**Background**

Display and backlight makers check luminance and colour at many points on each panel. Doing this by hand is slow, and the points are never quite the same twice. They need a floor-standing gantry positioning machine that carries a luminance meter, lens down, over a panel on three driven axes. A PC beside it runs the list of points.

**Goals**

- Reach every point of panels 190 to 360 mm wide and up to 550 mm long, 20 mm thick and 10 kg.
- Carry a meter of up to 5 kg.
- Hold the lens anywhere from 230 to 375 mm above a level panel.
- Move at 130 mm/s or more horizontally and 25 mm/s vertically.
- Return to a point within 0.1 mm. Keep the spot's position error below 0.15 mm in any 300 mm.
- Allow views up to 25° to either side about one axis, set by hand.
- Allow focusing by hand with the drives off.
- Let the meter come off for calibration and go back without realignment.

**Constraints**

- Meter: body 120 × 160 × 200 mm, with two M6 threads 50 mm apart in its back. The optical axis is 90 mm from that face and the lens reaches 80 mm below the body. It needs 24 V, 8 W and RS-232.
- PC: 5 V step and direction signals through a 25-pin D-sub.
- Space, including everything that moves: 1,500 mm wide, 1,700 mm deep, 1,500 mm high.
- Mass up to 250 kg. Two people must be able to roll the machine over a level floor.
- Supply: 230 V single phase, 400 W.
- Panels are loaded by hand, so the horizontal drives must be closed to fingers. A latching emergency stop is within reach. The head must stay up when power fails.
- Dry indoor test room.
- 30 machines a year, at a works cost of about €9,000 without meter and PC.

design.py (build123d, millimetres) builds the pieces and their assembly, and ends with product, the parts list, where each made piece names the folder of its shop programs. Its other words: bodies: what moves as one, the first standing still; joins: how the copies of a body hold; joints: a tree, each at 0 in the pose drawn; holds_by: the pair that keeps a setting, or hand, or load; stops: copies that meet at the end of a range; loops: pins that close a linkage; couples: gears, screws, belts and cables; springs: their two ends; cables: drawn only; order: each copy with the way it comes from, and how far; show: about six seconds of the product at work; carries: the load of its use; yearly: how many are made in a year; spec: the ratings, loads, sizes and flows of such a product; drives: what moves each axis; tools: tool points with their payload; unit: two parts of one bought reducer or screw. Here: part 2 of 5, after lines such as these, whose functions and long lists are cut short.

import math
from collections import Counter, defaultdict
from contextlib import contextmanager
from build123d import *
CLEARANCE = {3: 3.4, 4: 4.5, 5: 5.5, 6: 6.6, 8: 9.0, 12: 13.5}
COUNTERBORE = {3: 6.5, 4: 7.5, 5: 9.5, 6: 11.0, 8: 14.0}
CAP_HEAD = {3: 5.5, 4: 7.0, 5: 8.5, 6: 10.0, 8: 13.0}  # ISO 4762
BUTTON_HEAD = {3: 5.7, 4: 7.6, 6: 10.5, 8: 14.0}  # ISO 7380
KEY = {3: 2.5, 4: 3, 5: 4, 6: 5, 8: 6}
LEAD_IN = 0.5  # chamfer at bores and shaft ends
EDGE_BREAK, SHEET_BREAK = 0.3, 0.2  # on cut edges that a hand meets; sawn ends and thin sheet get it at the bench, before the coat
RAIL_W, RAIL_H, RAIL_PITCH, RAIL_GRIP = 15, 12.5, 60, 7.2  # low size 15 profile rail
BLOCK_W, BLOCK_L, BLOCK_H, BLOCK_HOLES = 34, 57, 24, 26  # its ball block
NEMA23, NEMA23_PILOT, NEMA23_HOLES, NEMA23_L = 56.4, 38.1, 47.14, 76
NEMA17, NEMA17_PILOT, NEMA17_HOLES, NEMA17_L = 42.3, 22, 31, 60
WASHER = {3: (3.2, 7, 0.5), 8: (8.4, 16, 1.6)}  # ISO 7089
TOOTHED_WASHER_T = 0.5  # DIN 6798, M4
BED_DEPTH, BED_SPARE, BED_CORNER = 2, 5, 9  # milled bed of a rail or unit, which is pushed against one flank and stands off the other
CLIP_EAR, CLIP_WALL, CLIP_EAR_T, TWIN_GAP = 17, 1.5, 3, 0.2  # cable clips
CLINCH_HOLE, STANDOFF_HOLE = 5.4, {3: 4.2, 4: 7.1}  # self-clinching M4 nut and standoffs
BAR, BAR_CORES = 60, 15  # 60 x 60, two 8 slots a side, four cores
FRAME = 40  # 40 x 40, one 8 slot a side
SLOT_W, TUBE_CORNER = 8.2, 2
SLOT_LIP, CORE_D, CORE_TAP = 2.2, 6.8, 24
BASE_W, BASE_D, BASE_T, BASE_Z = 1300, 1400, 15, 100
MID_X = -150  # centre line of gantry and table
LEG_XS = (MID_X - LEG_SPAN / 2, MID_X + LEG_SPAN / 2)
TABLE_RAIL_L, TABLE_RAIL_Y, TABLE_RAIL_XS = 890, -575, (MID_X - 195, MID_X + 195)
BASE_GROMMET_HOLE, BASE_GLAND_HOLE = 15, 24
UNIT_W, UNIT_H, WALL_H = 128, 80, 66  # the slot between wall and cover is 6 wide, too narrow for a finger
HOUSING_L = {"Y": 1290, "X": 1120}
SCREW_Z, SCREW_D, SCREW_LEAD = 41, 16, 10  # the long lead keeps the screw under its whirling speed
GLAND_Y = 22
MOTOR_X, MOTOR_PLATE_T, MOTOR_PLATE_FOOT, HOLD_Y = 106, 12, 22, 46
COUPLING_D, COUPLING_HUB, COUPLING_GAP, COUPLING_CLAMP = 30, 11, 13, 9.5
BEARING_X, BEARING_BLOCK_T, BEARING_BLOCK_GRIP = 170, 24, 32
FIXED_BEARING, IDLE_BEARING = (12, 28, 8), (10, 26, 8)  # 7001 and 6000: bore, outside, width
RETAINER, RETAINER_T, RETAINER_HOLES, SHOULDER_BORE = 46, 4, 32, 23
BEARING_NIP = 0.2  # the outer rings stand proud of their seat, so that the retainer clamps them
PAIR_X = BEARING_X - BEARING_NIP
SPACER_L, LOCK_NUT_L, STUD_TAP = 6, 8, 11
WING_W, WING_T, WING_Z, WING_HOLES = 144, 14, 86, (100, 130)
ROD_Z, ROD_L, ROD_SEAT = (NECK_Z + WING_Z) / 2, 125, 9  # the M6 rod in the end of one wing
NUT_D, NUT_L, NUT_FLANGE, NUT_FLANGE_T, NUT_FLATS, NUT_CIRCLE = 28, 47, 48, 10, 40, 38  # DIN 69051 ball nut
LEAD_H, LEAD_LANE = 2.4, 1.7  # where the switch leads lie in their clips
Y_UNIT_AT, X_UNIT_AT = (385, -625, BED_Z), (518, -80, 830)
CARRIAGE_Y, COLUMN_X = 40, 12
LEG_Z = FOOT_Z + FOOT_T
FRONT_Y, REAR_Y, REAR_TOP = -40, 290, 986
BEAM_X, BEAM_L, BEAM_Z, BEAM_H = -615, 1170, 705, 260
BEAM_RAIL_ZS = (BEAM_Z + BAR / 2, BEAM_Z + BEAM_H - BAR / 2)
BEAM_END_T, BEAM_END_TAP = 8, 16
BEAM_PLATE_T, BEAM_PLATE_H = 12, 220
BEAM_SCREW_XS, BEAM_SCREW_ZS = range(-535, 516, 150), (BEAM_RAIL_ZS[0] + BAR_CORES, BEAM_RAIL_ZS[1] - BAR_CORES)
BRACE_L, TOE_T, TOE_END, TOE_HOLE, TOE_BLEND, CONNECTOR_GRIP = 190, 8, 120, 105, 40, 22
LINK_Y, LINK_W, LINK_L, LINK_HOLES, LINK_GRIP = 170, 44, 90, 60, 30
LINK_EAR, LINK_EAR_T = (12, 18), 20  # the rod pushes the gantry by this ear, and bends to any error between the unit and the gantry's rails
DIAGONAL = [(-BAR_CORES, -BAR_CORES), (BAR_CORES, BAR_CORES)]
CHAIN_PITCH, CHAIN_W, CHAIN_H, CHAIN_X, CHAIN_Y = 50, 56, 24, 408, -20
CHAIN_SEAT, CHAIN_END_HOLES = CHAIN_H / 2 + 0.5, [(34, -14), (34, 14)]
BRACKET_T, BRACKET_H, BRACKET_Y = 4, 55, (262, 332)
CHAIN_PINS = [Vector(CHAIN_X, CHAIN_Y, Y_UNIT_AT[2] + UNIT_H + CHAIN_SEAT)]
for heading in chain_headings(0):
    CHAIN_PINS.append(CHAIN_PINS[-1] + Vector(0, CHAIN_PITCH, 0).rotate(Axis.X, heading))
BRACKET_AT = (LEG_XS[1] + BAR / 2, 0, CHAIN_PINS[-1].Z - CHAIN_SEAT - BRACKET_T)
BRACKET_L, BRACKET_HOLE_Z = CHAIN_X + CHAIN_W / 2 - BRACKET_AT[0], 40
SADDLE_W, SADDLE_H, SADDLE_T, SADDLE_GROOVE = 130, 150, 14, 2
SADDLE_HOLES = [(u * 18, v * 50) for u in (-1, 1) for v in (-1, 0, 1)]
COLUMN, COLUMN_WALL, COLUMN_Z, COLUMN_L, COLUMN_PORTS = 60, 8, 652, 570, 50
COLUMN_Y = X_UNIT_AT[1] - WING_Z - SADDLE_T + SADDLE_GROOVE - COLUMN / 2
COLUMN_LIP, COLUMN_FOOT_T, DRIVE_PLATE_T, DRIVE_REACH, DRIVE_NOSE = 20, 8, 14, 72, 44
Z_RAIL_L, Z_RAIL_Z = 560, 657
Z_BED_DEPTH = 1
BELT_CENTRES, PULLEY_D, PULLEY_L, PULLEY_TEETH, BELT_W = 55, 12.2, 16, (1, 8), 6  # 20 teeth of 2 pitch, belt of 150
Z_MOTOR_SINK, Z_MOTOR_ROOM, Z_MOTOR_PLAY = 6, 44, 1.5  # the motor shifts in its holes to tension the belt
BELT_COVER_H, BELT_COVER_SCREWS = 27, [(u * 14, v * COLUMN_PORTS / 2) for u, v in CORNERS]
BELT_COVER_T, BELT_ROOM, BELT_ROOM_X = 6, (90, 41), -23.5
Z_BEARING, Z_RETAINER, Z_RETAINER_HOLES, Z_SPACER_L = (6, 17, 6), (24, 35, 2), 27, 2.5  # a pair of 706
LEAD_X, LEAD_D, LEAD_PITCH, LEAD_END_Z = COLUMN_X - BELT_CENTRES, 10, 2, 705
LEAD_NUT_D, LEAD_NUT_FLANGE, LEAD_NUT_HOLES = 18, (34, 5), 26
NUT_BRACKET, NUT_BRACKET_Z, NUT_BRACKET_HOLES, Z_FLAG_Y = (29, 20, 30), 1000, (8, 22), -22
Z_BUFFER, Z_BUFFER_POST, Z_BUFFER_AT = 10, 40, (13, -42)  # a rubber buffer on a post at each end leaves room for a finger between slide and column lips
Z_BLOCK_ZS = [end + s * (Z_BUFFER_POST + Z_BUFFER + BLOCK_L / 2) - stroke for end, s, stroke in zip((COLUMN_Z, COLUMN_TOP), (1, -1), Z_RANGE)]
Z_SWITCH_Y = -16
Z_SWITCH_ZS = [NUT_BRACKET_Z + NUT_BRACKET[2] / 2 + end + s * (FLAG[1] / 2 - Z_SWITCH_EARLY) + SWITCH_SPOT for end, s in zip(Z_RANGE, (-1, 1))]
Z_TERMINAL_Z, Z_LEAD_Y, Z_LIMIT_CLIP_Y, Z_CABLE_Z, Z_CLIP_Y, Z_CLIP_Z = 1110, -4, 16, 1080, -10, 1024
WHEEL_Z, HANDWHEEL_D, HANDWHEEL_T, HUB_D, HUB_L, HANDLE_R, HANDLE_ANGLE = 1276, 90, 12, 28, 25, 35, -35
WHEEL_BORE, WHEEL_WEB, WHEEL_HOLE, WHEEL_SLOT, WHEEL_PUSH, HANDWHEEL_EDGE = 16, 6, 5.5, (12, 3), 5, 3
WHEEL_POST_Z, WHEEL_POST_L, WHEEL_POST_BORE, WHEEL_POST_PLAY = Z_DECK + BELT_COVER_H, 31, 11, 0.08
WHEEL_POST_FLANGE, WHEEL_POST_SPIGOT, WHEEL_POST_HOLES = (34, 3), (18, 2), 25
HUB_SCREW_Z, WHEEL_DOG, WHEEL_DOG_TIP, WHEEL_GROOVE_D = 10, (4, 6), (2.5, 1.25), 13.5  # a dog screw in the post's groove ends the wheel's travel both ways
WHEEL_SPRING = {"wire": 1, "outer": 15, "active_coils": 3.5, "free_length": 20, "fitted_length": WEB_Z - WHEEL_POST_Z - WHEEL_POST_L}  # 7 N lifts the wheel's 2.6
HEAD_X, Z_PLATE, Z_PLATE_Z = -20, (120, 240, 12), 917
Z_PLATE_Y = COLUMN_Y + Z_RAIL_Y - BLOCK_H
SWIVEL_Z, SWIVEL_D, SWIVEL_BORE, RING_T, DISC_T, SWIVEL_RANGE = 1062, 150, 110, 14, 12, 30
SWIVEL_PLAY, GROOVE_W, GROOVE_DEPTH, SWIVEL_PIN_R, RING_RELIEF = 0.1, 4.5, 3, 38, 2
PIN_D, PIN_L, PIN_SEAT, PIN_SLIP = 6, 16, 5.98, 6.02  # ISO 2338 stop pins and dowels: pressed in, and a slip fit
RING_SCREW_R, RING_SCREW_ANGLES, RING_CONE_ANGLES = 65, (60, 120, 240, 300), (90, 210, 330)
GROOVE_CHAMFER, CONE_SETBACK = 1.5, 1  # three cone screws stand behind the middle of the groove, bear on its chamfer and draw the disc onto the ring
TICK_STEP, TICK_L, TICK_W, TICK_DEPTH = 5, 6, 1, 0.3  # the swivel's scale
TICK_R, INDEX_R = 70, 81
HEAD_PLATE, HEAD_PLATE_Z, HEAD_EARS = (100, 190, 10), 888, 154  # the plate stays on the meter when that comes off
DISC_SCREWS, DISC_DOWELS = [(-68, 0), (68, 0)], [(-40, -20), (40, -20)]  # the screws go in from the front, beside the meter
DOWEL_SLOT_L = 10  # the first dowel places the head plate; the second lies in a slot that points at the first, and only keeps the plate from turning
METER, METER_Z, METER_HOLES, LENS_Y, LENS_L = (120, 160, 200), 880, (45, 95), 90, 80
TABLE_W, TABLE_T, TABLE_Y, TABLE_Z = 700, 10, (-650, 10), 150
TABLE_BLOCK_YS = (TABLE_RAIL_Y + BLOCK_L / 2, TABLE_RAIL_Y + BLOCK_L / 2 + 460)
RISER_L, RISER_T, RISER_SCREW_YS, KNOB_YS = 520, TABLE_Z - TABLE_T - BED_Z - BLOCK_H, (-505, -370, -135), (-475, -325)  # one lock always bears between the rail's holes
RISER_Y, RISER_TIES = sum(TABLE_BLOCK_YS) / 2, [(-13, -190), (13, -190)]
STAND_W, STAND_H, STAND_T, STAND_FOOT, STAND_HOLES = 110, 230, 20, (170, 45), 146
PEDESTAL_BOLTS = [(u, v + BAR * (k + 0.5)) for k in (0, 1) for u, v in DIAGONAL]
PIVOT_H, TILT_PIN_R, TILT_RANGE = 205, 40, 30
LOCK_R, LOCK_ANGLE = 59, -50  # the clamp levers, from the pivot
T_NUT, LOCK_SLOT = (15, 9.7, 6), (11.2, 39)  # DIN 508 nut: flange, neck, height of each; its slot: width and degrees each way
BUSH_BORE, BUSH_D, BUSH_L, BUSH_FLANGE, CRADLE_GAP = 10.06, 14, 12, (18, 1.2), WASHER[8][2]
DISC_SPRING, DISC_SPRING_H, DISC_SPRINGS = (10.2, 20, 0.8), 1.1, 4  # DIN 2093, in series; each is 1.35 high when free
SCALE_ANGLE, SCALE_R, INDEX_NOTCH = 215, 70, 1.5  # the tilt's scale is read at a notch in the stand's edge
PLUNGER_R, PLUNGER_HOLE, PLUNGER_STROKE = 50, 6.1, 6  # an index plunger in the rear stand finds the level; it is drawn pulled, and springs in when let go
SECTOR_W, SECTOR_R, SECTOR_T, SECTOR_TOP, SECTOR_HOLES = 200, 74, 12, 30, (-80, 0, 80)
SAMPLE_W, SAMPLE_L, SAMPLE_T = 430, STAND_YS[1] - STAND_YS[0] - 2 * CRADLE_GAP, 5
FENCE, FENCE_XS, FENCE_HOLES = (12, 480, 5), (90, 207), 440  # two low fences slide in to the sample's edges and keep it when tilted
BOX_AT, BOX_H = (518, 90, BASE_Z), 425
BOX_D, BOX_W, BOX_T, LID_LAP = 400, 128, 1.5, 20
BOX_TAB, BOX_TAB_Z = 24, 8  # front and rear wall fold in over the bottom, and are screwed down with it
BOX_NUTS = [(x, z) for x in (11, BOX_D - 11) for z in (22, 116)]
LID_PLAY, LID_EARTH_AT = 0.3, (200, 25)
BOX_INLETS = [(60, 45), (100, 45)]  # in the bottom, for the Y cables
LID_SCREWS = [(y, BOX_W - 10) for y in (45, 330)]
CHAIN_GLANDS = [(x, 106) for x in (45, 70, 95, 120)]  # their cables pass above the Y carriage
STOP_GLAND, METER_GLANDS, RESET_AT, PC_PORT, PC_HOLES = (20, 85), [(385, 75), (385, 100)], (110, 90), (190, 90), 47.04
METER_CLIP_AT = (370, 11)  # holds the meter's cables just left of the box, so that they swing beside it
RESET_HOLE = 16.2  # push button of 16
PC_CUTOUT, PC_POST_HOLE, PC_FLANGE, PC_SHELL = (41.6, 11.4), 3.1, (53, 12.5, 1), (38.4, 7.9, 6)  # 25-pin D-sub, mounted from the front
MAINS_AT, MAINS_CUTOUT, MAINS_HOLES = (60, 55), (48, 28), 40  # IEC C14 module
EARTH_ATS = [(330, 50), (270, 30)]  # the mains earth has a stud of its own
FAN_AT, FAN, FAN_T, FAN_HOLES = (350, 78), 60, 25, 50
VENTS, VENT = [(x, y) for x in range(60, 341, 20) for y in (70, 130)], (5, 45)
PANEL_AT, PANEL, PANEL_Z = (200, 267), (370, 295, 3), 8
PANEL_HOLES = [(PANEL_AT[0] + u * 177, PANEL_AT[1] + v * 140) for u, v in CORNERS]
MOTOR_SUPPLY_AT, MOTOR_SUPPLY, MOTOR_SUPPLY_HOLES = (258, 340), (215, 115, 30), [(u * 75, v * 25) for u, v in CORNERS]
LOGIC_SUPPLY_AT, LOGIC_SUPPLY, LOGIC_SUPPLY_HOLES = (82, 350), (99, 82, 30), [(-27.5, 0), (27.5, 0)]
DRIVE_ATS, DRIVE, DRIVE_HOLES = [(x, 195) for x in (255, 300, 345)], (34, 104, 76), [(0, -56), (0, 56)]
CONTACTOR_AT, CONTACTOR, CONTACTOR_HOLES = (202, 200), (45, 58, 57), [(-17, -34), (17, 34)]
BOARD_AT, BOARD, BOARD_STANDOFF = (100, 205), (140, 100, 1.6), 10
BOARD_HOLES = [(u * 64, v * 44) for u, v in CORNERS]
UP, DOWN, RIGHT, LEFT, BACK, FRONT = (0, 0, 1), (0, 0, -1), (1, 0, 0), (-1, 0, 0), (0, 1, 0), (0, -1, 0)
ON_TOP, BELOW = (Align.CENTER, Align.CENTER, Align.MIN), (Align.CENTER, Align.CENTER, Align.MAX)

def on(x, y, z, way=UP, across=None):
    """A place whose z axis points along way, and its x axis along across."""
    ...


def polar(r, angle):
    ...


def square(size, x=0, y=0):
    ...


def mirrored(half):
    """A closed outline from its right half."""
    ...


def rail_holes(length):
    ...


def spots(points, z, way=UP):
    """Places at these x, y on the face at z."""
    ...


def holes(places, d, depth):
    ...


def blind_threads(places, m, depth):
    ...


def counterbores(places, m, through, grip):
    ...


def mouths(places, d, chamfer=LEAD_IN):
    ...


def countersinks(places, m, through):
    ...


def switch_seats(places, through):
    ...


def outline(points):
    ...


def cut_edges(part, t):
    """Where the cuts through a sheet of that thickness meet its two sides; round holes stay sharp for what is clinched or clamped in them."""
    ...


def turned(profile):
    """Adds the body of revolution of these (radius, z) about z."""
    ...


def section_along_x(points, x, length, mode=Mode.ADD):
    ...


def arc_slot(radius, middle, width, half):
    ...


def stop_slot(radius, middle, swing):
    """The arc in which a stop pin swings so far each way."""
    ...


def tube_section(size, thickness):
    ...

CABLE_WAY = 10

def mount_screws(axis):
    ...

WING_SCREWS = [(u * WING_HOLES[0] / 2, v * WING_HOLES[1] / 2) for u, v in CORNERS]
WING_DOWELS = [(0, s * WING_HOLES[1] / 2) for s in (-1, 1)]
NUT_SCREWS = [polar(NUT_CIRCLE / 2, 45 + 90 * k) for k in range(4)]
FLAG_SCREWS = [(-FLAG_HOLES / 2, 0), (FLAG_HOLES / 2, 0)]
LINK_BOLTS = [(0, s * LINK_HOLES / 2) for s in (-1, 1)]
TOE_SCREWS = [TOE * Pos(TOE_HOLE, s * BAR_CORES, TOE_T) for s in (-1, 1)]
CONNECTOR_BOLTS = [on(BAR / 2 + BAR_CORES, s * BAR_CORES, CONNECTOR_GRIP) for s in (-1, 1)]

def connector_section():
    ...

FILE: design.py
def make_brace_connector():
    with BuildPart() as part:
        extrude(Plane.XZ * connector_section(), BAR / 2, both=True)
        holes(CONNECTOR_BOLTS, CLEARANCE[8], CONNECTOR_GRIP)
        holes([bolt * Pos(0, 0, BAR) for bolt in CONNECTOR_BOLTS], COUNTERBORE[8], BAR)
        holes(TOE_SCREWS, CLEARANCE[6], TOE_T)
    return part.part


BEAM_END_BOLTS = [(u, z - BEAM_Z - BEAM_H / 2 + s * v) for z, s in zip(BEAM_RAIL_ZS, (1, -1)) for u, v in DIAGONAL]


def make_beam_end_plate():
    with BuildPart() as part:
        with BuildSketch():
            RectangleRounded(BAR, BEAM_H, 2)
        extrude(amount=BEAM_END_T)
        holes(spots(BEAM_END_BOLTS, BEAM_END_T), CLEARANCE[8], BEAM_END_T)
    return part.part


BEAM_SCREWS = [(x, z) for x in BEAM_SCREW_XS for z in BEAM_SCREW_ZS]
X_BED_Z, X_BED_W = X_UNIT_AT[2] - UNIT_W / 2, UNIT_W + BED_SPARE  # the X unit rests on its bed's lower flank


def make_beam_plate():
    with BuildPart() as part:
        with BuildSketch():
            with Locations((BEAM_X + BEAM_L / 2, BEAM_Z + BEAM_H / 2)):
                RectangleRounded(BEAM_L, BEAM_PLATE_H, 2)
        extrude(amount=BEAM_PLATE_T)
        with Locations((BEAM_X, X_BED_Z, BEAM_PLATE_T - BED_DEPTH)):
            Box(BEAM_L, X_BED_W, BED_DEPTH, align=Align.MIN, mode=Mode.SUBTRACT)
        holes(spots(BEAM_SCREWS, BEAM_PLATE_T), CLEARANCE[6], BEAM_PLATE_T)
        holes([on(X_UNIT_AT[0] - x, X_UNIT_AT[2] + y, BEAM_PLATE_T) for x, y in mount_screws("X")], 6, BEAM_PLATE_T)
    return part.part


LINK_H = Y_UNIT_AT[2] + WING_Z - LEG_Z
LINK_ROD_X = Y_UNIT_AT[0] - WING_HOLES[1] / 2 - LEG_XS[1]
LINK_ROD = on(LINK_ROD_X, LINK_L / 2, Y_UNIT_AT[2] + ROD_Z - LEG_Z, BACK)


def make_drive_link():
    side, end, tip, ear = LINK_W / 2, LINK_L / 2, LINK_ROD_X + LINK_EAR[0] / 2, LINK_L / 2 - LINK_EAR_T
    with BuildPart() as part:
        with BuildSketch() as sketch:
            Polygon((-side, -end), (side, -end), (side, ear), (tip, ear), (tip, end), (-side, end), align=None)
            fillet([v for v in sketch.vertices() if v.X == side and v.Y == ear], 10.5)
        extrude(amount=LINK_H)
        with Locations((side, -end, 0)):  # the ear passes over the Y unit's wall
            Box(tip, LINK_L, LINK_H - LINK_EAR[1], align=Align.MIN, mode=Mode.SUBTRACT)
        counterbores(spots(LINK_BOLTS, LINK_H), 8, LINK_H, LINK_GRIP)
        holes([LINK_ROD], CLEARANCE[6], LINK_EAR_T)
    return part.part


def flange(t, height):
    """Section of a sheet that leaves x = 0 and turns up, with an inside radius of one thickness."""
    with BuildSketch() as sketch:
        with Locations((0, 2 * t)):
            Circle(2 * t)
            Circle(t, mode=Mode.SUBTRACT)
        Rectangle(2 * t, 2 * t, align=Align.MIN, mode=Mode.INTERSECT)
        with Locations((t, 2 * t)):
            Rectangle(t, height - 2 * t, align=Align.MIN)
    return sketch.sketch


def add_flange(x, y, heading, width, t, height):
    """Adds a flange whose bend starts at x, y and runs out along the heading."""
    extrude(Pos(x, y) * Rot(0, 0, heading) * (Plane.XZ * flange(t, height)), width / 2, both=True)


BRACKET_HOLES = [(CHAIN_X - BRACKET_AT[0] + v, CHAIN_PINS[-1].Y + u) for u, v in CHAIN_END_HOLES]
BRACKET_SCREW_YS = (REAR_Y - BAR_CORES, REAR_Y + BAR_CORES)


def make_chain_bracket():
    t, width = BRACKET_T, BRACKET_Y[1] - BRACKET_Y[0]
    with BuildPart() as part:
        with Locations((2 * t, BRACKET_Y[0], 0)):
            Box(BRACKET_L - 2 * t, width, t, align=Align.MIN)
        add_flange(2 * t, sum(BRACKET_Y) / 2, 180, width, t, BRACKET_H)
        holes(spots(BRACKET_HOLES, t), 4, t)
        holes([on(t, y, BRACKET_HOLE_Z, RIGHT) for y in BRACKET_SCREW_YS], CLEARANCE[6], t)
    return part.part


# ================================================================ made pieces: Z axis and head
SADDLE_GRIP, SADDLE_COLUMN_GRIP, SADDLE_GROOVE_W = 5.5, 6.5, COLUMN + 0.8


def make_saddle():
    with BuildPart() as part:
        with BuildSketch():
            RectangleRounded(SADDLE_W, SADDLE_H, 5)
        extrude(amount=SADDLE_T)
        with Locations((0, 0, SADDLE_T)):
            Box(SADDLE_GROOVE_W, SADDLE_H, SADDLE_GROOVE, align=BELOW, mode=Mode.SUBTRACT)
        counterbores(spots(WING_SCREWS, SADDLE_T), 6, SADDLE_T, SADDLE_GRIP)
        holes(spots(WING_DOWELS, SADDLE_T), PIN_SLIP, SADDLE_T)
        counterbores(spots(SADDLE_HOLES, 0, DOWN), 5, SADDLE_T - SADDLE_GROOVE, SADDLE_COLUMN_GRIP)
    return part.part


Z_SWITCHES = [on(-COLUMN / 2, Z_SWITCH_Y, z, LEFT, DOWN) for z in Z_SWITCH_ZS]
Z_TERMINAL = on(-COLUMN / 2, Z_SWITCH_Y, Z_TERMINAL_Z, LEFT, UP)
Z_LIMIT_CLIP = on(-COLUMN / 2, Z_LIMIT_CLIP_Y, Z_TERMINAL_Z + CLIP_EAR, LEFT, UP)
COLUMN_CLIP = on(COLUMN / 2, Z_CLIP_Y, Z_CLIP_Z, RIGHT, DOWN)


def make_column():
    half, lowered = COLUMN / 2, Pos(0, 0, -COLUMN_Z)
    with BuildPart() as part:
        extrude(tube_section(COLUMN, COLUMN_WALL), COLUMN_L)
        with Locations((-RAIL_W / 2 - BED_SPARE, -half, 0)):
            Box(RAIL_W + BED_SPARE, Z_BED_DEPTH, COLUMN_L, align=Align.MIN, mode=Mode.SUBTRACT)
        holes([on(0, -half, Z_RAIL_Z - COLUMN_Z + z, FRONT) for z in rail_holes(Z_RAIL_L)], 4, COLUMN_WALL)
        holes([on(x, half, X_UNIT_AT[2] - COLUMN_Z + z, BACK) for x, z in SADDLE_HOLES], 5, COLUMN_WALL)
        switch_seats([lowered * place for place in Z_SWITCHES], COLUMN_WALL)
        holes([lowered * Z_TERMINAL], 3, COLUMN_WALL)
        holes([lowered * Z_LIMIT_CLIP, lowered * COLUMN_CLIP], 4, COLUMN_WALL)
        holes([on(0, half, Z_CABLE_Z - COLUMN_Z, BACK)], 12, COLUMN_WALL)  # M12 x 1.5
        blind_threads(spots(square(COLUMN_PORTS), 0, DOWN) + spots(square(COLUMN_PORTS), COLUMN_L), 4, 11)
    return part.part


def column_lid(lip, nose=False):
    """Outline of what closes the column: a lip covers the rail's end, and a nose reaches over the lead screw."""
    half = COLUMN / 2
    left = [(-DRIVE_REACH, DRIVE_NOSE / 2), (-DRIVE_REACH, -DRIVE_NOSE / 2)] if nose else []
    with BuildSketch() as sketch:
        Polygon((half, -half - lip), (half, half), (-half, half), *left, (-half, -half - lip), align=None)
        if nose:
            fillet(sketch.vertices().group_by(Axis.X)[0], 8)
        fillet([v for v in sketch.vertices() if abs(abs(v.X) - half) < 0.01], TUBE_CORNER)
    return sketch.sketch


def make_column_foot():
    with BuildPart() as part:
        extrude(column_lid(COLUMN_LIP), COLUMN_FOOT_T)
        holes(spots(square(COLUMN_PORTS), COLUMN_FOOT_T), CLEARANCE[4], COLUMN_FOOT_T)
        holes([on(*Z_BUFFER_AT, COLUMN_FOOT_T)], 4, COLUMN_FOOT_T)
    return part.part


Z_RETAINER_SCREWS = [(-BELT_CENTRES, s * Z_RETAINER_HOLES / 2) for s in (-1, 1)]
Z_SHOULDER_BORE, DRIVE_PLATE_GRIP = 14, 8


def make_z_drive_plate():
    with BuildPart() as part:
        extrude(column_lid(COLUMN_LIP, nose=True), DRIVE_PLATE_T)
        counterbores(spots(square(COLUMN_PORTS), DRIVE_PLATE_T), 4, DRIVE_PLATE_T, DRIVE_PLATE_GRIP)
        with BuildSketch():
            RectangleRounded(Z_MOTOR_ROOM, Z_MOTOR_ROOM, 5.5)
        extrude(amount=Z_MOTOR_SINK, mode=Mode.SUBTRACT)
        holes([on(0, 0, DRIVE_PLATE_T)], NEMA17_PILOT + Z_MOTOR_PLAY, DRIVE_PLATE_T)  # NEMA 17 face
        holes(spots(square(NEMA17_HOLES), DRIVE_PLATE_T), 3 + Z_MOTOR_PLAY, DRIVE_PLATE_T)
        seat = [on(-BELT_CENTRES, 0, DRIVE_PLATE_T)]
        holes(seat, Z_BEARING[1], 2 * Z_BEARING[2] - BEARING_NIP)
        holes(seat, Z_SHOULDER_BORE, DRIVE_PLATE_T)
        mouths(seat, Z_BEARING[1])
        holes(spots(Z_RETAINER_SCREWS, DRIVE_PLATE_T), 3, DRIVE_PLATE_T)
        holes(spots([Z_BUFFER_AT, *BELT_COVER_SCREWS], DRIVE_PLATE_T), 4, DRIVE_PLATE_T)
    return part.part


def make_z_retainer():
    with BuildPart() as part:
        with BuildSketch():
            RectangleRounded(*Z_RETAINER[:2], 6)
        extrude(amount=Z_RETAINER[2])
        holes([on(0, 0, Z_RETAINER[2])], Z_SHOULDER_BORE, Z_RETAINER[2])
        holes([on(0, y, Z_RETAINER[2]) for _, y in Z_RETAINER_SCREWS], CLEARANCE[3], Z_RETAINER[2])
    return part.part


BELT_COVER_GRIP = 22
WHEEL_POST_SCREWS = [polar(WHEEL_POST_HOLES / 2, a) for a in (0, 120, 240)]


def make_belt_cover():
    with BuildPart() as part:
        extrude(column_lid(0, nose=True), BELT_COVER_H)
        with BuildSketch():
            with Locations((BELT_ROOM_X, 0)):
                RectangleRounded(*BELT_ROOM, 7)
        extrude(amount=BELT_COVER_H - BELT_COVER_T, mode=Mode.SUBTRACT)
        counterbores(spots(BELT_COVER_SCREWS, BELT_COVER_H), 4, BELT_COVER_H, BELT_COVER_GRIP)
        holes([on(-BELT_CENTRES, 0, BELT_COVER_H)], WHEEL_POST_SPIGOT[0], BELT_COVER_T)
        holes([on(x - BELT_CENTRES, y, BELT_COVER_H) for x, y in WHEEL_POST_SCREWS], 3, BELT_COVER_T)
    return part.part


NUT_BRACKET_FACE = Z_PLATE_Y - COLUMN_Y
LEAD_NUT_SCREWS = [(0, s * LEAD_NUT_HOLES / 2) for s in (-1, 1)]


def make_nut_bracket():
    width, tail, height = NUT_BRACKET
    with BuildPart() as part:
        with BuildSketch():
            with Locations((0, (NUT_BRACKET_FACE + tail) / 2)):
                RectangleRounded(width, tail - NUT_BRACKET_FACE, 2)
        extrude(amount=height)
        holes([on(0, 0, 0, DOWN)], LEAD_NUT_D, height)
        mouths([on(0, 0, 0, DOWN)], LEAD_NUT_D)
        blind_threads(spots(LEAD_NUT_SCREWS, 0, DOWN), 4, 9)
        blind_threads([on(0, NUT_BRACKET_FACE, z, FRONT) for z in NUT_BRACKET_HOLES], 5, 11)
        blind_threads([on(width / 2, Z_FLAG_Y + y, height / 2, RIGHT) for y, _ in FLAG_SCREWS], 3, 6)
    return part.part


def make_handwheel():
    r, top = HANDWHEEL_D / 2, HUB_L + HANDWHEEL_T
    with BuildPart() as part:
        turned([(0, 0), (HUB_D / 2 - 1, 0), (HUB_D / 2, 1), (HUB_D / 2, HUB_L), (r, HUB_L), (r, top), (0, top)])
        fillet([e for e in part.edges().filter_by(GeomType.CIRCLE) if e.radius == r], HANDWHEEL_EDGE)
        holes([on(0, 0, 0, DOWN)], WHEEL_BORE, top - WHEEL_WEB)
        mouths([on(0, 0, 0, DOWN)], WHEEL_BORE)
        holes([on(0, 0, top)], WHEEL_HOLE, WHEEL_WEB)
        with BuildSketch(Plane.XY.offset(top)):
            SlotOverall(*WHEEL_SLOT)
        extrude(amount=-WHEEL_WEB, mode=Mode.SUBTRACT)
        holes([on(HANDLE_R, 0, top)], 6, HANDWHEEL_T)
        holes([on(HUB_D / 2, 0, HUB_SCREW_Z, RIGHT)], WHEEL_DOG[0], HUB_D / 2)
    return part.part


WHEEL_GROOVE_TOP = WHEEL_Z + HUB_SCREW_Z + WHEEL_DOG_TIP[0] / 2 - WHEEL_POST_Z
WHEEL_GROOVE_W = WHEEL_DOG_TIP[0] + WHEEL_PUSH


def make_wheel_post():
    r, bore, root, spigot = (WHEEL_BORE - WHEEL_POST_PLAY) / 2, WHEEL_POST_BORE / 2, WHEEL_GROOVE_D / 2, (WHEEL_POST_SPIGOT[0] - WHEEL_POST_PLAY) / 2
    rim, seat, end, top = WHEEL_POST_FLANGE[0] / 2, WHEEL_POST_FLANGE[1], -WHEEL_POST_SPIGOT[1], WHEEL_POST_L
    groove = [(r, WHEEL_GROOVE_TOP - WHEEL_GROOVE_W), (root, WHEEL_GROOVE_TOP - WHEEL_GROOVE_W), (root, WHEEL_GROOVE_TOP), (r, WHEEL_GROOVE_TOP)]
    with BuildPart() as part:
        turned([(bore, end), (spigot - LEAD_IN, end), (spigot, end + LEAD_IN), (spigot, 0), (rim, 0), (rim, seat), (r, seat), *groove, (r, top - LEAD_IN), (r - LEAD_IN, top), (bore, top)])
        countersinks(spots(WHEEL_POST_SCREWS, seat), 3, seat)
    return part.part


def make_wheel_spring():
    return ring(WHEEL_SPRING["outer"] - 2 * WHEEL_SPRING["wire"], WHEEL_SPRING["outer"], WHEEL_SPRING["fitted_length"])


Z_BLOCK_SCREWS = [p for z in Z_BLOCK_ZS for p in square(BLOCK_HOLES, COLUMN_X - HEAD_X, z - SWIVEL_Z)]
Z_NUT_SCREWS = [(LEAD_X - HEAD_X, NUT_BRACKET_Z + z - SWIVEL_Z) for z in NUT_BRACKET_HOLES]
RING_SCREWS = [polar(RING_SCREW_R, a) for a in RING_SCREW_ANGLES]
Z_BLOCK_GRIP, Z_NUT_GRIP, RING_GRIP = 7, 6.5, 7


def ticks(angles, radius, z):
    with BuildSketch(Plane.XY.offset(z)) as sketch:
        with Locations(*[Rot(0, 0, a) * Pos(radius, 0) for a in angles]):
            SlotCenterToCenter(TICK_L, TICK_W)
    return sketch.sketch


def make_z_plate():
    width, height, t = Z_PLATE
    with BuildPart() as part:
        with BuildSketch():
            with Locations((0, Z_PLATE_Z + height / 2 - SWIVEL_Z)):
                RectangleRounded(width, height, 3)
        extrude(amount=t)
        counterbores(spots(Z_BLOCK_SCREWS, t), 4, t, Z_BLOCK_GRIP)
        counterbores(spots(Z_NUT_SCREWS, t), 5, t, Z_NUT_GRIP)
        holes(spots(RING_SCREWS, t), 5, t)
        holes([on(0, SWIVEL_PIN_R, t)], PIN_SEAT, t)
        extrude(ticks([90], INDEX_R, t), -TICK_DEPTH, mode=Mode.SUBTRACT)  # the index that the scale is read against
    return part.part


def radial(angle, setback=0):
    """The place on the swivel ring's rim at this angle, facing outward."""
    return Rot(0, 0, angle) * on(SWIVEL_D / 2, 0, RING_T / 2 - setback, RIGHT)


RING_LOCK, RING_CONES = radial(0), [radial(a, CONE_SETBACK) for a in RING_CONE_ANGLES]


def make_swivel_ring():
    r, bore = SWIVEL_D / 2, SWIVEL_BORE / 2
    with BuildPart() as part:
        turned([(bore, RING_RELIEF), (bore + RING_RELIEF, 0), (r - LEAD_IN, 0), (r, LEAD_IN), (r, RING_T - LEAD_IN), (r - LEAD_IN, RING_T), (bore + LEAD_IN, RING_T), (bore, RING_T - LEAD_IN)])
        counterbores(spots(RING_SCREWS, RING_T), 5, RING_T, RING_GRIP)
        holes([RING_LOCK, *RING_CONES], 6, r - bore + 1)
    return part.part


SPIGOT_L, SWIVEL_SLOT_DEPTH = RING_T - 0.5, 6
TICKS = range(90 - SWIVEL_RANGE, 90 + SWIVEL_RANGE + 1, TICK_STEP)

def make_swivel_disc():
    r, spigot = SWIVEL_D / 2, (SWIVEL_BORE - SWIVEL_PLAY) / 2
    root, near, far = SWIVEL_BORE / 2 - GROOVE_DEPTH, (GROOVE_W - RING_T) / 2, -(GROOVE_W + RING_T) / 2
    groove = [(spigot, far - GROOVE_CHAMFER), (spigot - GROOVE_CHAMFER, far), (root, far), (root, near), (spigot, near)]
    with BuildPart() as part:
        turned([(0, -SPIGOT_L), (spigot - LEAD_IN, -SPIGOT_L), (spigot, LEAD_IN - SPIGOT_L), *groove, (spigot, 0),
                (r - LEAD_IN, 0), (r, LEAD_IN), (r, DISC_T - LEAD_IN), (r - LEAD_IN, DISC_T), (0, DISC_T)])
        holes(spots(DISC_SCREWS, DISC_T), 5, DISC_T)
        holes(spots(DISC_DOWELS, DISC_T), PIN_SEAT, SPIGOT_L + DISC_T)
        extrude(Pos(0, 0, -SPIGOT_L) * stop_slot(SWIVEL_PIN_R, 90, SWIVEL_RANGE), SWIVEL_SLOT_DEPTH, dir=UP, mode=Mode.SUBTRACT)
        extrude(ticks(TICKS, TICK_R, DISC_T), -TICK_DEPTH, mode=Mode.SUBTRACT)
    return part.part


METER_SCREWS = [(0, METER_Z + z - SWIVEL_Z) for z in METER_HOLES]


def make_head_plate():
    width, height, t = HEAD_PLATE
    top = HEAD_PLATE_Z + height - SWIVEL_Z
    with BuildPart() as part:
        with BuildSketch() as sketch:
            with Locations((0, top - height / 2)):
                RectangleRounded(width, height, 5)
            SlotOverall(HEAD_EARS, 2 * top)
            fillet([v for v in sketch.vertices() if math.dist((abs(v.X), v.Y), (width / 2, -top)) < 0.01], 8)
        extrude(amount=t)
        holes(spots(DISC_SCREWS, t), CLEARANCE[5], t)
        holes([on(*DISC_DOWELS[0], t)], PIN_SLIP, t)
        with BuildSketch():
            with Locations(DISC_DOWELS[1]):
                SlotOverall(DOWEL_SLOT_L, PIN_SLIP)
        extrude(amount=t, mode=Mode.SUBTRACT)
        countersinks(spots(METER_SCREWS, 0, DOWN), 6, t)
    return part.part


# ================================================================ made pieces: table and pedestal
TABLE_SCREWS = [(x - MID_X, y) for x in TABLE_RAIL_XS for y in RISER_SCREW_YS]
STAND_SCREWS = [(s * STAND_HOLES / 2, y) for y in (TABLE_Y[0] + STAND_T / 2, TABLE_Y[1] - STAND_T / 2) for s in (-1, 1)]
RISER_BLOCK_SCREWS = [p for y in TABLE_BLOCK_YS for p in square(BLOCK_HOLES, y=y)]
RISER_W, RISER_GRIP = 38, 11


def make_table_plate():
    with BuildPart() as part:
        with BuildSketch():
            with Locations((0, sum(TABLE_Y) / 2)):
                RectangleRounded(TABLE_W, TABLE_Y[1] - TABLE_Y[0], 3)
        extrude(amount=TABLE_T)
        countersinks(spots(TABLE_SCREWS, TABLE_T), 6, TABLE_T)
        holes(spots(STAND_SCREWS, TABLE_T), 6, TABLE_T)
        holes([on(TABLE_RAIL_XS[1] - MID_X, y, TABLE_T) for y in KNOB_YS], CLEARANCE[8], TABLE_T)
        holes([on(TABLE_RAIL_XS[1] - MID_X + x, y, TABLE_T) for x, y in RISER_TIES], CLEARANCE[5], TABLE_T)
    return part.part


def make_riser():
    with BuildPart() as part:
        with BuildSketch():
            with Locations((0, RISER_Y)):
                RectangleRounded(RISER_W, RISER_L, 2)
        extrude(amount=RISER_T)
        counterbores(spots(RISER_BLOCK_SCREWS, RISER_T), 4, RISER_T, RISER_GRIP)
        holes([on(0, y, RISER_T) for y in RISER_SCREW_YS], 6, RISER_T)
        holes([on(0, y, RISER_T) for y in KNOB_YS], 8, RISER_T)
        holes(spots(RISER_TIES, RISER_T), 5, RISER_T)
    return part.part


PEDESTAL_GRIP, TRUNNION_SINK = 11, (22, 7)
LOCK = Pos(0, PIVOT_H) * Rot(0, 0, LOCK_ANGLE) * Pos(LOCK_R, 0)
PLUNGER = Pos(0, PIVOT_H) * Pos(*polar(PLUNGER_R, SCALE_ANGLE))
TILT_TICKS = range(SCALE_ANGLE - TILT_RANGE, SCALE_ANGLE + TILT_RANGE + 1, TICK_STEP)


def make_stand():
    foot, rise = STAND_FOOT
    with BuildPart() as part:
        with BuildSketch() as sketch:
            Polygon(*mirrored([(foot / 2, 0), (foot / 2, rise), (STAND_W / 2, rise), (STAND_W / 2, STAND_H)]), align=None)
            fillet(sketch.vertices().group_by(Axis.Y)[-1], 25)
            fillet([v for v in sketch.vertices() if abs(v.X) == STAND_W / 2 and v.Y == rise], 8.5)
            with Locations((-STAND_W / 2, PIVOT_H - STAND_W / 2 * math.tan(math.radians(SCALE_ANGLE)))):
                RegularPolygon(INDEX_NOTCH, 4, mode=Mode.SUBTRACT)
        extrude(amount=STAND_T)
        counterbores(spots(PEDESTAL_BOLTS, STAND_T), 8, STAND_T, PEDESTAL_GRIP)
        holes([on(0, PIVOT_H, STAND_T)], BUSH_D, STAND_T)
        holes([on(0, PIVOT_H, STAND_T)], *TRUNNION_SINK)
        holes([LOCK * Pos(0, 0, STAND_T)], CLEARANCE[8], STAND_T)
        holes([PLUNGER * Pos(0, 0, STAND_T)], 12, STAND_T)  # M12 x 1.5
        holes([on(0, PIVOT_H - TILT_PIN_R, STAND_T)], PIN_SEAT, STAND_T)
        holes([on(s * STAND_HOLES / 2, rise, STAND_T / 2, BACK) for s in (-1, 1)], CLEARANCE[6], rise)
    return part.part


BUSH_PRESS = 0.04


def make_bush():
    bore, r = BUSH_BORE / 2, (BUSH_D + BUSH_PRESS) / 2
    with BuildPart() as part:
        turned([(bore, -BUSH_FLANGE[1]), (BUSH_FLANGE[0] / 2, -BUSH_FLANGE[1]), (BUSH_FLANGE[0] / 2, 0), (r, 0), (r, BUSH_L - LEAD_IN), (r - LEAD_IN, BUSH_L), (bore, BUSH_L)])
    return part.part


def make_sector():
    with BuildPart() as part:
        with BuildSketch() as sketch:
            Circle(SECTOR_R)
            with Locations((0, SECTOR_TOP)):
                Rectangle(SECTOR_W, SECTOR_R, align=(Align.CENTER, Align.MIN), mode=Mode.SUBTRACT)
                Rectangle(SECTOR_W, 20, align=(Align.CENTER, Align.MAX))
            fillet([v for v in sketch.vertices() if abs(v.X) < SECTOR_R and 0 < v.Y < SECTOR_TOP], 10)
        extrude(amount=SECTOR_T)
        extrude(stop_slot(TILT_PIN_R, 270, TILT_RANGE), SECTOR_T, dir=UP, mode=Mode.SUBTRACT)
        extrude(arc_slot(LOCK_R, 360 + LOCK_ANGLE, *LOCK_SLOT), SECTOR_T, dir=UP, mode=Mode.SUBTRACT)
        holes([on(0, 0, SECTOR_T)], 8, SECTOR_T)
        holes([on(*polar(PLUNGER_R, SCALE_ANGLE), SECTOR_T)], PLUNGER_HOLE, SECTOR_T)
        extrude(ticks(TILT_TICKS, SCALE_R, SECTOR_T), -TICK_DEPTH, mode=Mode.SUBTRACT)
        blind_threads([on(x, SECTOR_TOP, SECTOR_T / 2, BACK) for x in SECTOR_HOLES], 4, 9)
    return part.part


SAMPLE_SCREWS = [(x, s * (SAMPLE_L - SECTOR_T) / 2) for s in (-1, 1) for x in SECTOR_HOLES]
FENCE_SCREWS, FENCE_TRAVEL = [(0, s * FENCE_HOLES / 2) for s in (-1, 1)], FENCE_XS[1] - FENCE_XS[0]
FENCE_SLOT, FENCE_SLOT_ATS = (FENCE_TRAVEL + 5, CLEARANCE[5]), [(s * sum(FENCE_XS) / 2, y) for s in (-1, 1) for _, y in FENCE_SCREWS]


def make_sample_plate():
    with BuildPart() as part:
        with BuildSketch():
            RectangleRounded(SAMPLE_W, SAMPLE_L, 2)
            with Locations(*FENCE_SLOT_ATS):
                SlotOverall(*FENCE_SLOT, mode=Mode.SUBTRACT)
        extrude(amount=SAMPLE_T)
        countersinks(spots(SAMPLE_SCREWS, SAMPLE_T), 4, SAMPLE_T)
    return part.part


def make_fence():
    with BuildPart() as part:
        Box(*FENCE, align=ON_TOP)
        holes(spots(FENCE_SCREWS, FENCE[2]), 5, FENCE[2])
    return part.part


# ================================================================ made pieces: control box
BOX_BEND, BOX_CORNER = 2 * BOX_T, BOX_T + 0.2  # outside radius of the bends; how far the walls end from each corner
TAB_TOP = 2 * BOX_T + 0.1
TAB_KNEE = TAB_TOP + BOX_T  # where the bend of a tab begins
GLAND_HOLE, FAN_SLOTS = 12.2, [(-18, 30), (-9, 46), (0, 50), (9, 46), (18, 30)]


def box_openings():
    """For each wall of the box: round holes as (u, v, d), and windows as (u, v, length, height)."""
    lid = [(y, z, CLINCH_HOLE) for y, z in LID_SCREWS]
    pc = [(PC_PORT[0] + s * PC_HOLES / 2, PC_PORT[1], PC_POST_HOLE) for s in (-1, 1)]
    mains = [(MAINS_AT[0], MAINS_AT[1] + s * MAINS_HOLES / 2, CLEARANCE[3]) for s in (-1, 1)]
    fan = [(y, z, CLEARANCE[4]) for y, z in square(FAN_HOLES, *FAN_AT)]
    return {
        "front": (lid + pc + [(y, z, GLAND_HOLE) for y, z in (STOP_GLAND, *METER_GLANDS)] + [(*RESET_AT, RESET_HOLE), (*METER_CLIP_AT, CLINCH_HOLE)], [(*PC_PORT, *PC_CUTOUT)]),
        "rear": (lid + mains + fan, [(*MAINS_AT, *MAINS_CUTOUT)] + [(FAN_AT[0], FAN_AT[1] + z, length, 5) for z, length in FAN_SLOTS]),
        "bottom": ([(x, z, CLINCH_HOLE) for x, z in BOX_NUTS] + [(x, z, GLAND_HOLE) for x, z in BOX_INLETS], []),
        "side": ([(x, y, GLAND_HOLE) for x, y in CHAIN_GLANDS] + [(x, y, STANDOFF_HOLE[4]) for x, y in PANEL_HOLES] + [(*at, 4) for at in EARTH_ATS], []),
    }


def wall(name, u, v):
    """The place at u, v on the outside of that wall of the box; its x axis runs along u."""
    return {"front": on(0, u, v, LEFT), "rear": on(BOX_D, u, v, RIGHT), "bottom": on(u, 0, v, FRONT), "side": on(u, v, 0, DOWN)}[name]


def make_control_box():
    with BuildPart() as part:
        with Locations((BOX_BEND, BOX_BEND, 0)):
            Box(BOX_D - 2 * BOX_BEND, BOX_H - 2 * BOX_BEND, BOX_T, align=Align.MIN)
        rise = BOX_BEND + BOX_T  # above this the walls widen to close the corners
        for y, heading, inside, corner in ((BOX_BEND, 270, 0, BOX_CORNER), (BOX_H - BOX_BEND, 90, BOX_H - BOX_T, 0)):
            add_flange(BOX_D / 2, y, heading, BOX_D - 2 * BOX_BEND, BOX_T, BOX_W)
            with Locations((corner, inside, rise)):
                Box(BOX_D - 2 * corner, BOX_T, BOX_W - rise, align=Align.MIN)
        for x, heading, inside, tab in ((BOX_BEND, 180, 0, on(0, TAB_KNEE, BOX_TAB_Z, UP, FRONT)), (BOX_D - BOX_BEND, 0, BOX_D - BOX_T, on(BOX_D, TAB_KNEE, BOX_W, DOWN, FRONT))):
            add_flange(x, (TAB_KNEE + BOX_H - BOX_BEND) / 2, heading, BOX_H - BOX_BEND - TAB_KNEE, BOX_T, BOX_W)
            with Locations((inside, TAB_KNEE, rise)):
                Box(BOX_T, BOX_H - BOX_CORNER - TAB_KNEE, BOX_W - rise, align=Align.MIN)
            extrude(tab * flange(BOX_T, BOX_TAB), BOX_W - BOX_TAB_Z)
        holes([wall("bottom", *at) for at in BOX_NUTS], CLINCH_HOLE, TAB_TOP)
        for name, (rounds, windows) in box_openings().items():
            for u, v, d in rounds:
                holes([wall(name, u, v)], d, BOX_T)
            for u, v, length, height in windows:
                with Locations(wall(name, u, v)):
                    Box(length, height, BOX_T, align=BELOW, mode=Mode.SUBTRACT)
        seams = [(x, BOX_H - BOX_CORNER) for x in (BOX_T, BOX_D - BOX_T)]  # the edges shut in at the top corners, and the bends' reliefs, stay as cut
        edges = [edge for edge in cut_edges(part, BOX_T) if edge.center().Z > BOX_TAB_Z + BOX_T]
        chamfer([edge for edge in edges if all(math.dist(seam, tuple(edge.center())[:2]) > 0.01 for seam in seams)], SHEET_BREAK)
    return part.part


LID_D, LID_H, LID_Z = BOX_D + 2 * (BOX_T + LID_PLAY), BOX_H - 2, BOX_W + BOX_BEND
LID_STUD = (LID_EARTH_AT[0] - BOX_D / 2, BOX_H / 2 - LID_EARTH_AT[1])


def make_control_box_lid():
    with BuildPart() as part:
        with BuildSketch():
            Rectangle(LID_D - 2 * BOX_BEND, LID_H)
            with Locations(*[(x - BOX_D / 2, BOX_H / 2 - y) for x, y in VENTS]):
                SlotOverall(VENT[1], VENT[0], rotation=90, mode=Mode.SUBTRACT)
        extrude(amount=BOX_T)
        holes([on(*LID_STUD, BOX_T)], 4, BOX_T)
        for s, heading, way in ((-1, 180, LEFT), (1, 0, RIGHT)):
            add_flange(s * (LID_D / 2 - BOX_BEND), 0, heading, LID_H, BOX_T, LID_LAP)
            holes([on(s * LID_D / 2, BOX_H / 2 - y, LID_Z - z, way) for y, z in LID_SCREWS], CLEARANCE[5], BOX_T)
        chamfer(cut_edges(part, BOX_T), SHEET_BREAK)
    return part.part


def shifted(points, at):
    return [(at[0] + x, at[1] + y) for x, y in points]


SUPPLY_SCREWS = {4: shifted(MOTOR_SUPPLY_HOLES, MOTOR_SUPPLY_AT), 3: shifted(LOGIC_SUPPLY_HOLES, LOGIC_SUPPLY_AT)}
GEAR_SCREWS = [p for at in DRIVE_ATS for p in shifted(DRIVE_HOLES, at)] + shifted(CONTACTOR_HOLES, CONTACTOR_AT)


def make_back_panel():
    t = PANEL[2]
    with BuildPart() as part:
        with BuildSketch():
            with Locations(PANEL_AT):
                RectangleRounded(*PANEL[:2], 3)
        extrude(amount=t)
        holes(spots(PANEL_HOLES, t), CLEARANCE[4], t)
        for m, points in SUPPLY_SCREWS.items():
            holes(spots(points, t), CLEARANCE[m], t)
        holes(spots(GEAR_SCREWS, t), CLINCH_HOLE, t)
        holes(spots(shifted(BOARD_HOLES, BOARD_AT), t), STANDOFF_HOLE[3], t)
    return part.part


def make_interface_board():
    with BuildPart() as part:
        Box(*BOARD, align=ON_TOP)
        holes(spots(BOARD_HOLES, BOARD[2]), 3.2, BOARD[2])
    return part.part


# ================================================================ bought pieces: fasteners
def shank(m, top, length):
    """Half outline of a screw's shank, from its tip up to top."""
    tip = min(0.12 * m, 0.6)
    return [(0, -length), (m / 2 - tip, -length), (m / 2, tip - length), (m / 2, top)]


def hexagon(flats, z, height, mode=Mode.ADD):
    extrude(Pos(0, 0, z) * outline([polar(flats / math.sqrt(3), 60 * k) for k in range(6)]), height, mode=mode)


def make_cap_screw(m, length):
    r = CAP_HEAD[m] / 2
    with BuildPart() as part:
        turned([*shank(m, 0, length), (r, 0), (r, 0.9 * m), (r - 0.1 * m, m), (0, m)])
        hexagon(KEY[m], 0.45 * m, m, Mode.SUBTRACT)
    return part.part


def make_washer_screw(m, length):
    """A cap screw with a captive washer, which bears on z = 0."""
    _, outside, t = WASHER[m]
    with BuildPart() as part:
        turned([*shank(m, 0, length - t), (outside / 2, 0), (outside / 2, t), (CAP_HEAD[m] / 2, t), (CAP_HEAD[m] / 2, t + 0.9 * m), (CAP_HEAD[m] / 2 - 0.1 * m, t + m), (0, t + m)])
        hexagon(KEY[m], t + 0.45 * m, m, Mode.SUBTRACT)
    return part.part


def make_button_screw(m, length):
    r, h = BUTTON_HEAD[m] / 2, 0.55 * m
    with BuildPart() as part:
        turned([*shank(m, 0, length), (r, 0), (r, 0.15 * h), (0.88 * r, 0.45 * h), (0.42 * r, h), (0, h)])
        hexagon(0.62 * m, 0.35 * h, h, Mode.SUBTRACT)
    return part.part


def make_sunk_screw(m, length):
    with BuildPart() as part:
        turned([*shank(m, -0.62 * m, length), (1.12 * m, 0), (0, 0)])
        hexagon(0.64 * m, -0.44 * m, m, Mode.SUBTRACT)
    return part.part


def make_set_screw(m, length):
    with BuildPart() as part:
        turned([*shank(m, 0, length), (0, 0)])
        hexagon(m / 2, -0.39 * length, length, Mode.SUBTRACT)
    return part.part


def make_nut(m, flats, height):
    with BuildPart() as part:
        hexagon(flats, 0, height)
        holes([on(0, 0, height)], m, height)
    return part.part


def ring(bore, outside, length, z=0):
    with BuildPart() as part:
        turned([(bore / 2, z), (outside / 2, z), (outside / 2, z + length), (bore / 2, z + length)])
    return part.part


def round_body(profile):
    with BuildPart() as part:
        turned(profile)
    return part.part


SLOT_NUT_SUNK, SLOT_BALL = 0.5, (3.5, 1.2)  # the ball's diameter, and how far it stands out


def make_slot_nut(slot):
    """For a slot of that depth; its sprung ball presses on the slot's floor, so that it stays where it is put."""
    floor = SLOT_BALL[1] - slot
    with BuildPart() as part:
        section_along_x(mirrored([(3.9, -SLOT_NUT_SUNK), (3.9, -SLOT_LIP), (7.75, -SLOT_LIP), (7.75, floor + 3), (4.7, floor)]), -8, 16)
        with Locations((5.5, 0, SLOT_BALL[0] / 2 - slot)):
            Sphere(SLOT_BALL[0] / 2)
        holes([on(0, 0, 0)], 6, slot)
    return part.part


def make_pin(d=PIN_D, length=PIN_L):
    r, tip = d / 2, d / 10
    return round_body([(0, 0), (r - tip, 0), (r, tip), (r, length - tip), (r - tip, length), (0, length)])


def make_thrust_rod():
    return round_body([*shank(6, 0, ROD_L), (0, 0)])


def make_clinch_nut():
    return round_body([(2, -0.9), (CLINCH_HOLE / 2, -0.9), (CLINCH_HOLE / 2, 0), (3.95, 0), (3.95, 2), (2, 2)])


def make_standoff(m, length):
    return ring(m, STANDOFF_HOLE[m], length)


def make_earth_stud():
    return round_body([(0, 0), (2, 0), (2, 11.5), (1.5, 12), (0, 12)])


def make_earth_lug():
    with BuildPart() as part:
        Cylinder(4, 1, align=ON_TOP)
        with Locations((-9, 0, 0)):
            Box(12, 4, 1, align=ON_TOP)
        with Locations((-12, 0, 0)):
            Box(8, 4, 4, align=ON_TOP)
        holes([on(0, 0, 1)], 4.3, 1)
    return part.part


def make_gland():
    with BuildPart() as part:
        turned([(0, -8), (6, -8), (6, 5.5), (8.4, 5.5), (8.4, 16), (6, 22), (0, 22)])
        hexagon(15, 0, 3.5)
        holes([on(0, 0, 22)], 7.2, 30)
    return part.part


def make_base_grommet():
    r = BASE_GROMMET_HOLE / 2
    return round_body([(4.5, 2), (r + 2, 2), (r + 2, 0), (r, 0), (r, -BASE_T), (r + 1, -BASE_T), (r - 1, -BASE_T - 3), (4.5, -BASE_T - 3)])


def make_cable_bush():
    r = CABLE_WAY / 2 + 0.04
    return round_body([(3.9, 1.5), (r + 2, 1.5), (r + 2, 0), (r, 0), (r, -FRAME), (3.9, -FRAME)])


def make_e_clip():
    with BuildPart() as part:
        Cylinder(7, CLIP_GROOVE[1] - 0.1, align=ON_TOP)
        Cylinder(CLIP_GROOVE[0] / 2, CLIP_GROOVE[1], align=ON_TOP, mode=Mode.SUBTRACT)
        Box(7, 5.84, CLIP_GROOVE[1], align=(Align.MIN, Align.CENTER, Align.MIN), mode=Mode.SUBTRACT)
    return part.part


def make_toothed_washer():
    return ring(4.3, 8, TOOTHED_WASHER_T)


def make_disc_spring():
    """As fitted: its outer edge lies on z = 0."""
    bore, outside, t = DISC_SPRING
    return round_body([(bore / 2, DISC_SPRING_H - t), (outside / 2 - 0.5, 0), (outside / 2, 0), (outside / 2, t), (bore / 2 + 0.5, DISC_SPRING_H), (bore / 2, DISC_SPRING_H)])


SPACER_STUD = 6


def make_hex_spacer():
    with BuildPart() as part:
        turned([*shank(4, 0, SPACER_STUD), (0, 0)])
        hexagon(7, 0, Z_BUFFER_POST)
        holes([on(0, 0, Z_BUFFER_POST)], 4, STUD_TAP)
    return part.part


def make_clamp_nut():
    """Its flange bears on z = 0; its neck, above that, runs along y in the sector's slot and keeps it from turning."""
    flange_w, neck_w, height = T_NUT
    with BuildPart() as part:
        Box(flange_w, flange_w, height, align=BELOW)
        Box(neck_w, flange_w, height, align=ON_TOP)
        holes([on(0, 0, height)], 8, 2 * height)
    return part.part


def make_lead_clip():
    """Stuck down on z = 0; the lead passes along x."""
    with BuildPart() as part:
        Box(12, 12, 0.6, align=ON_TOP)
        Box(6, 6, 2 * LEAD_H + 0.2, align=ON_TOP)
        holes([on(3, 0, LEAD_H, RIGHT)], 3.2, 6)
    return part.part


MOTOR_PLUG, MOTOR_SOCKET = (16, 8.5, 13), 6
MOTOR_PLUG_AT, Z_MOTOR_PLUG_AT = on(-GLAND_Y, 0, -NEMA23_L, DOWN, BACK), on(0, -12, -NEMA17_L, DOWN)


def motor_socket(place):
    with Locations(place):
        Box(*MOTOR_PLUG[:2], MOTOR_SOCKET, align=BELOW, mode=Mode.SUBTRACT)


def make_motor_plug():
    with BuildPart() as part:
        with Locations((0, 0, -MOTOR_SOCKET)):
            Box(*MOTOR_PLUG, align=ON_TOP)
    return part.part


def make_clip(d, m, ways=1):
    """A P-clip that grips one cable, or two side by side: its ear lies on z = 0, and they pass along y beside it."""
    width = ways * (d + TWIN_GAP) - TWIN_GAP
    with BuildPart() as part:
        with Locations((-CLIP_EAR, -6, 0)):
            Box(CLIP_EAR + 7, 12, CLIP_EAR_T, align=Align.MIN)
        for walls, mode in ((2 * CLIP_WALL, Mode.ADD), (0, Mode.SUBTRACT)):
            with BuildSketch(Plane.XZ):
                with Locations((-CLIP_EAR, d / 2 + CLIP_WALL)):
                    if ways == 1:
                        Circle((d + walls) / 2)
                    else:
                        SlotOverall(width + walls, d + walls)
            extrude(amount=6, both=True, mode=mode)
        holes([on(0, 0, CLIP_EAR_T)], CLEARANCE[m], CLIP_EAR_T)
    return part.part


def make_profile_cap(size, cores):
    with BuildPart() as part:
        with BuildSketch():
            RectangleRounded(size, size, 2)
        extrude(amount=4)
        with Locations(*cores):
            Cylinder(CORE_D / 2 + 0.04, 8, align=BELOW)
    return part.part


# ================================================================ bought pieces: guides and drives
def rail_section(play=0.0):
    half = RAIL_W / 2 + play
    return mirrored([(half, 0), (half, 6), (half - 1.5, 7.5), (half - 1.5, 8.5), (half, 10), (half, RAIL_H - 0.8 + play), (half - 0.8, RAIL_H + play)])


def make_rail(length):
    with BuildPart() as part:
        section_along_x(rail_section(), 0, length)
        counterbores([on(x, 0, RAIL_H) for x in rail_holes(length)], 4, RAIL_H, RAIL_GRIP)
    return part.part


def make_block():
    with BuildPart() as part:
        section_along_x(mirrored([(BLOCK_W / 2, 4.5), (BLOCK_W / 2, BLOCK_H)]), -20, 40)
        section_along_x(mirrored([(BLOCK_W / 2 - 0.5, 4.5), (BLOCK_W / 2 - 0.5, BLOCK_H - 0.5)]), -BLOCK_L / 2, BLOCK_L)
        section_along_x(rail_section(0.03), -BLOCK_L / 2, BLOCK_L, Mode.SUBTRACT)
        holes(spots(square(BLOCK_HOLES), BLOCK_H), 4, 6)
    return part.part


COUPLING_X = MOTOR_X + MOTOR_PLATE_T
COUPLING_END = COUPLING_X + 2 * COUPLING_HUB + COUPLING_GAP
INPUT_D, MOTOR_SHAFT_D, CLIP_GROOVE = 10, 8, (7, 1)
SCREW_THREAD = (COUPLING_END + 1, BEARING_X - RETAINER_T)


def clip_groove(r, z):
    return [(r, z), (CLIP_GROOVE[0] / 2, z), (CLIP_GROOVE[0] / 2, z + CLIP_GROOVE[1]), (r, z + CLIP_GROOVE[1])]


def make_ball_screw(axis):
    """Along z, which is the unit's x; both ends come machined."""
    shoulder, end = PAIR_X + 2 * FIXED_BEARING[2], HOUSING_L[axis]
    drive, journal, idle, r = INPUT_D / 2, FIXED_BEARING[0] / 2, IDLE_BEARING[0] / 2, SCREW_D / 2
    start, clip = COUPLING_END - COUPLING_HUB - 2, end + IDLE_BEARING[2]
    tip = clip + 4
    return round_body([(0, start), (drive - LEAD_IN, start), (drive, start + LEAD_IN), (drive, SCREW_THREAD[0]), (journal, SCREW_THREAD[0]), (journal, shoulder), (r, shoulder),
                       (r, end - 2), (7, end - 2), (7, end), (idle, end), *clip_groove(idle, clip), (idle, tip - LEAD_IN), (idle - LEAD_IN, tip), (0, tip)])


def make_ball_nut():
    with BuildPart() as part:
        Cylinder(NUT_FLANGE / 2, NUT_FLANGE_T, align=ON_TOP)
        Box(NUT_FLANGE, NUT_FLATS, NUT_FLANGE_T, align=ON_TOP, mode=Mode.INTERSECT)
        Cylinder(NUT_D / 2 - 0.02, NUT_L, align=BELOW)
        holes([on(0, 0, NUT_FLANGE_T)], SCREW_D + 0.06, NUT_FLANGE_T + NUT_L)
        holes(spots(NUT_SCREWS + [polar(NUT_CIRCLE / 2, a) for a in (0, 180)], NUT_FLANGE_T), CLEARANCE[5], NUT_FLANGE_T)
    return part.part


def make_inner_ring(bearing, race):
    return ring(bearing[0], race, bearing[2])


def make_outer_ring(bearing, race):
    return ring(race + 0.1, bearing[1], bearing[2])


def make_lock_nut(m, flats, length):
    with BuildPart() as part:
        hexagon(flats, 0, 0.75 * length)
        Cylinder(flats / 2 - 0.5, length, align=ON_TOP)
        holes([on(0, 0, length)], m, length)
    return part.part


def jaws(angles, z, height):
    for angle in angles:
        extrude(Pos(0, 0, z) * outline([polar(r, angle + a) for r, a in ((7, -22.5), (14.8, -22.5), (14.8, 0), (14.8, 22.5), (7, 22.5))]), height)


CLAMP_SCREW = on(COUPLING_CLAMP, 4, COUPLING_HUB / 2, BACK)


def make_coupling_hub(bore):
    with BuildPart() as part:
        Cylinder(COUPLING_D / 2, COUPLING_HUB, align=ON_TOP)
        jaws((45, 225), COUPLING_HUB, COUPLING_GAP - 1)
        holes([on(0, 0, COUPLING_HUB)], bore, COUPLING_HUB)
        Box(COUPLING_D, 1, COUPLING_HUB, align=(Align.MIN, Align.CENTER, Align.MIN), mode=Mode.SUBTRACT)
        holes([CLAMP_SCREW], 3, COUPLING_D)
        holes([CLAMP_SCREW], CLEARANCE[3], 4)
        holes([CLAMP_SCREW * Pos(0, 0, 12)], 6, 12)
    return part.part
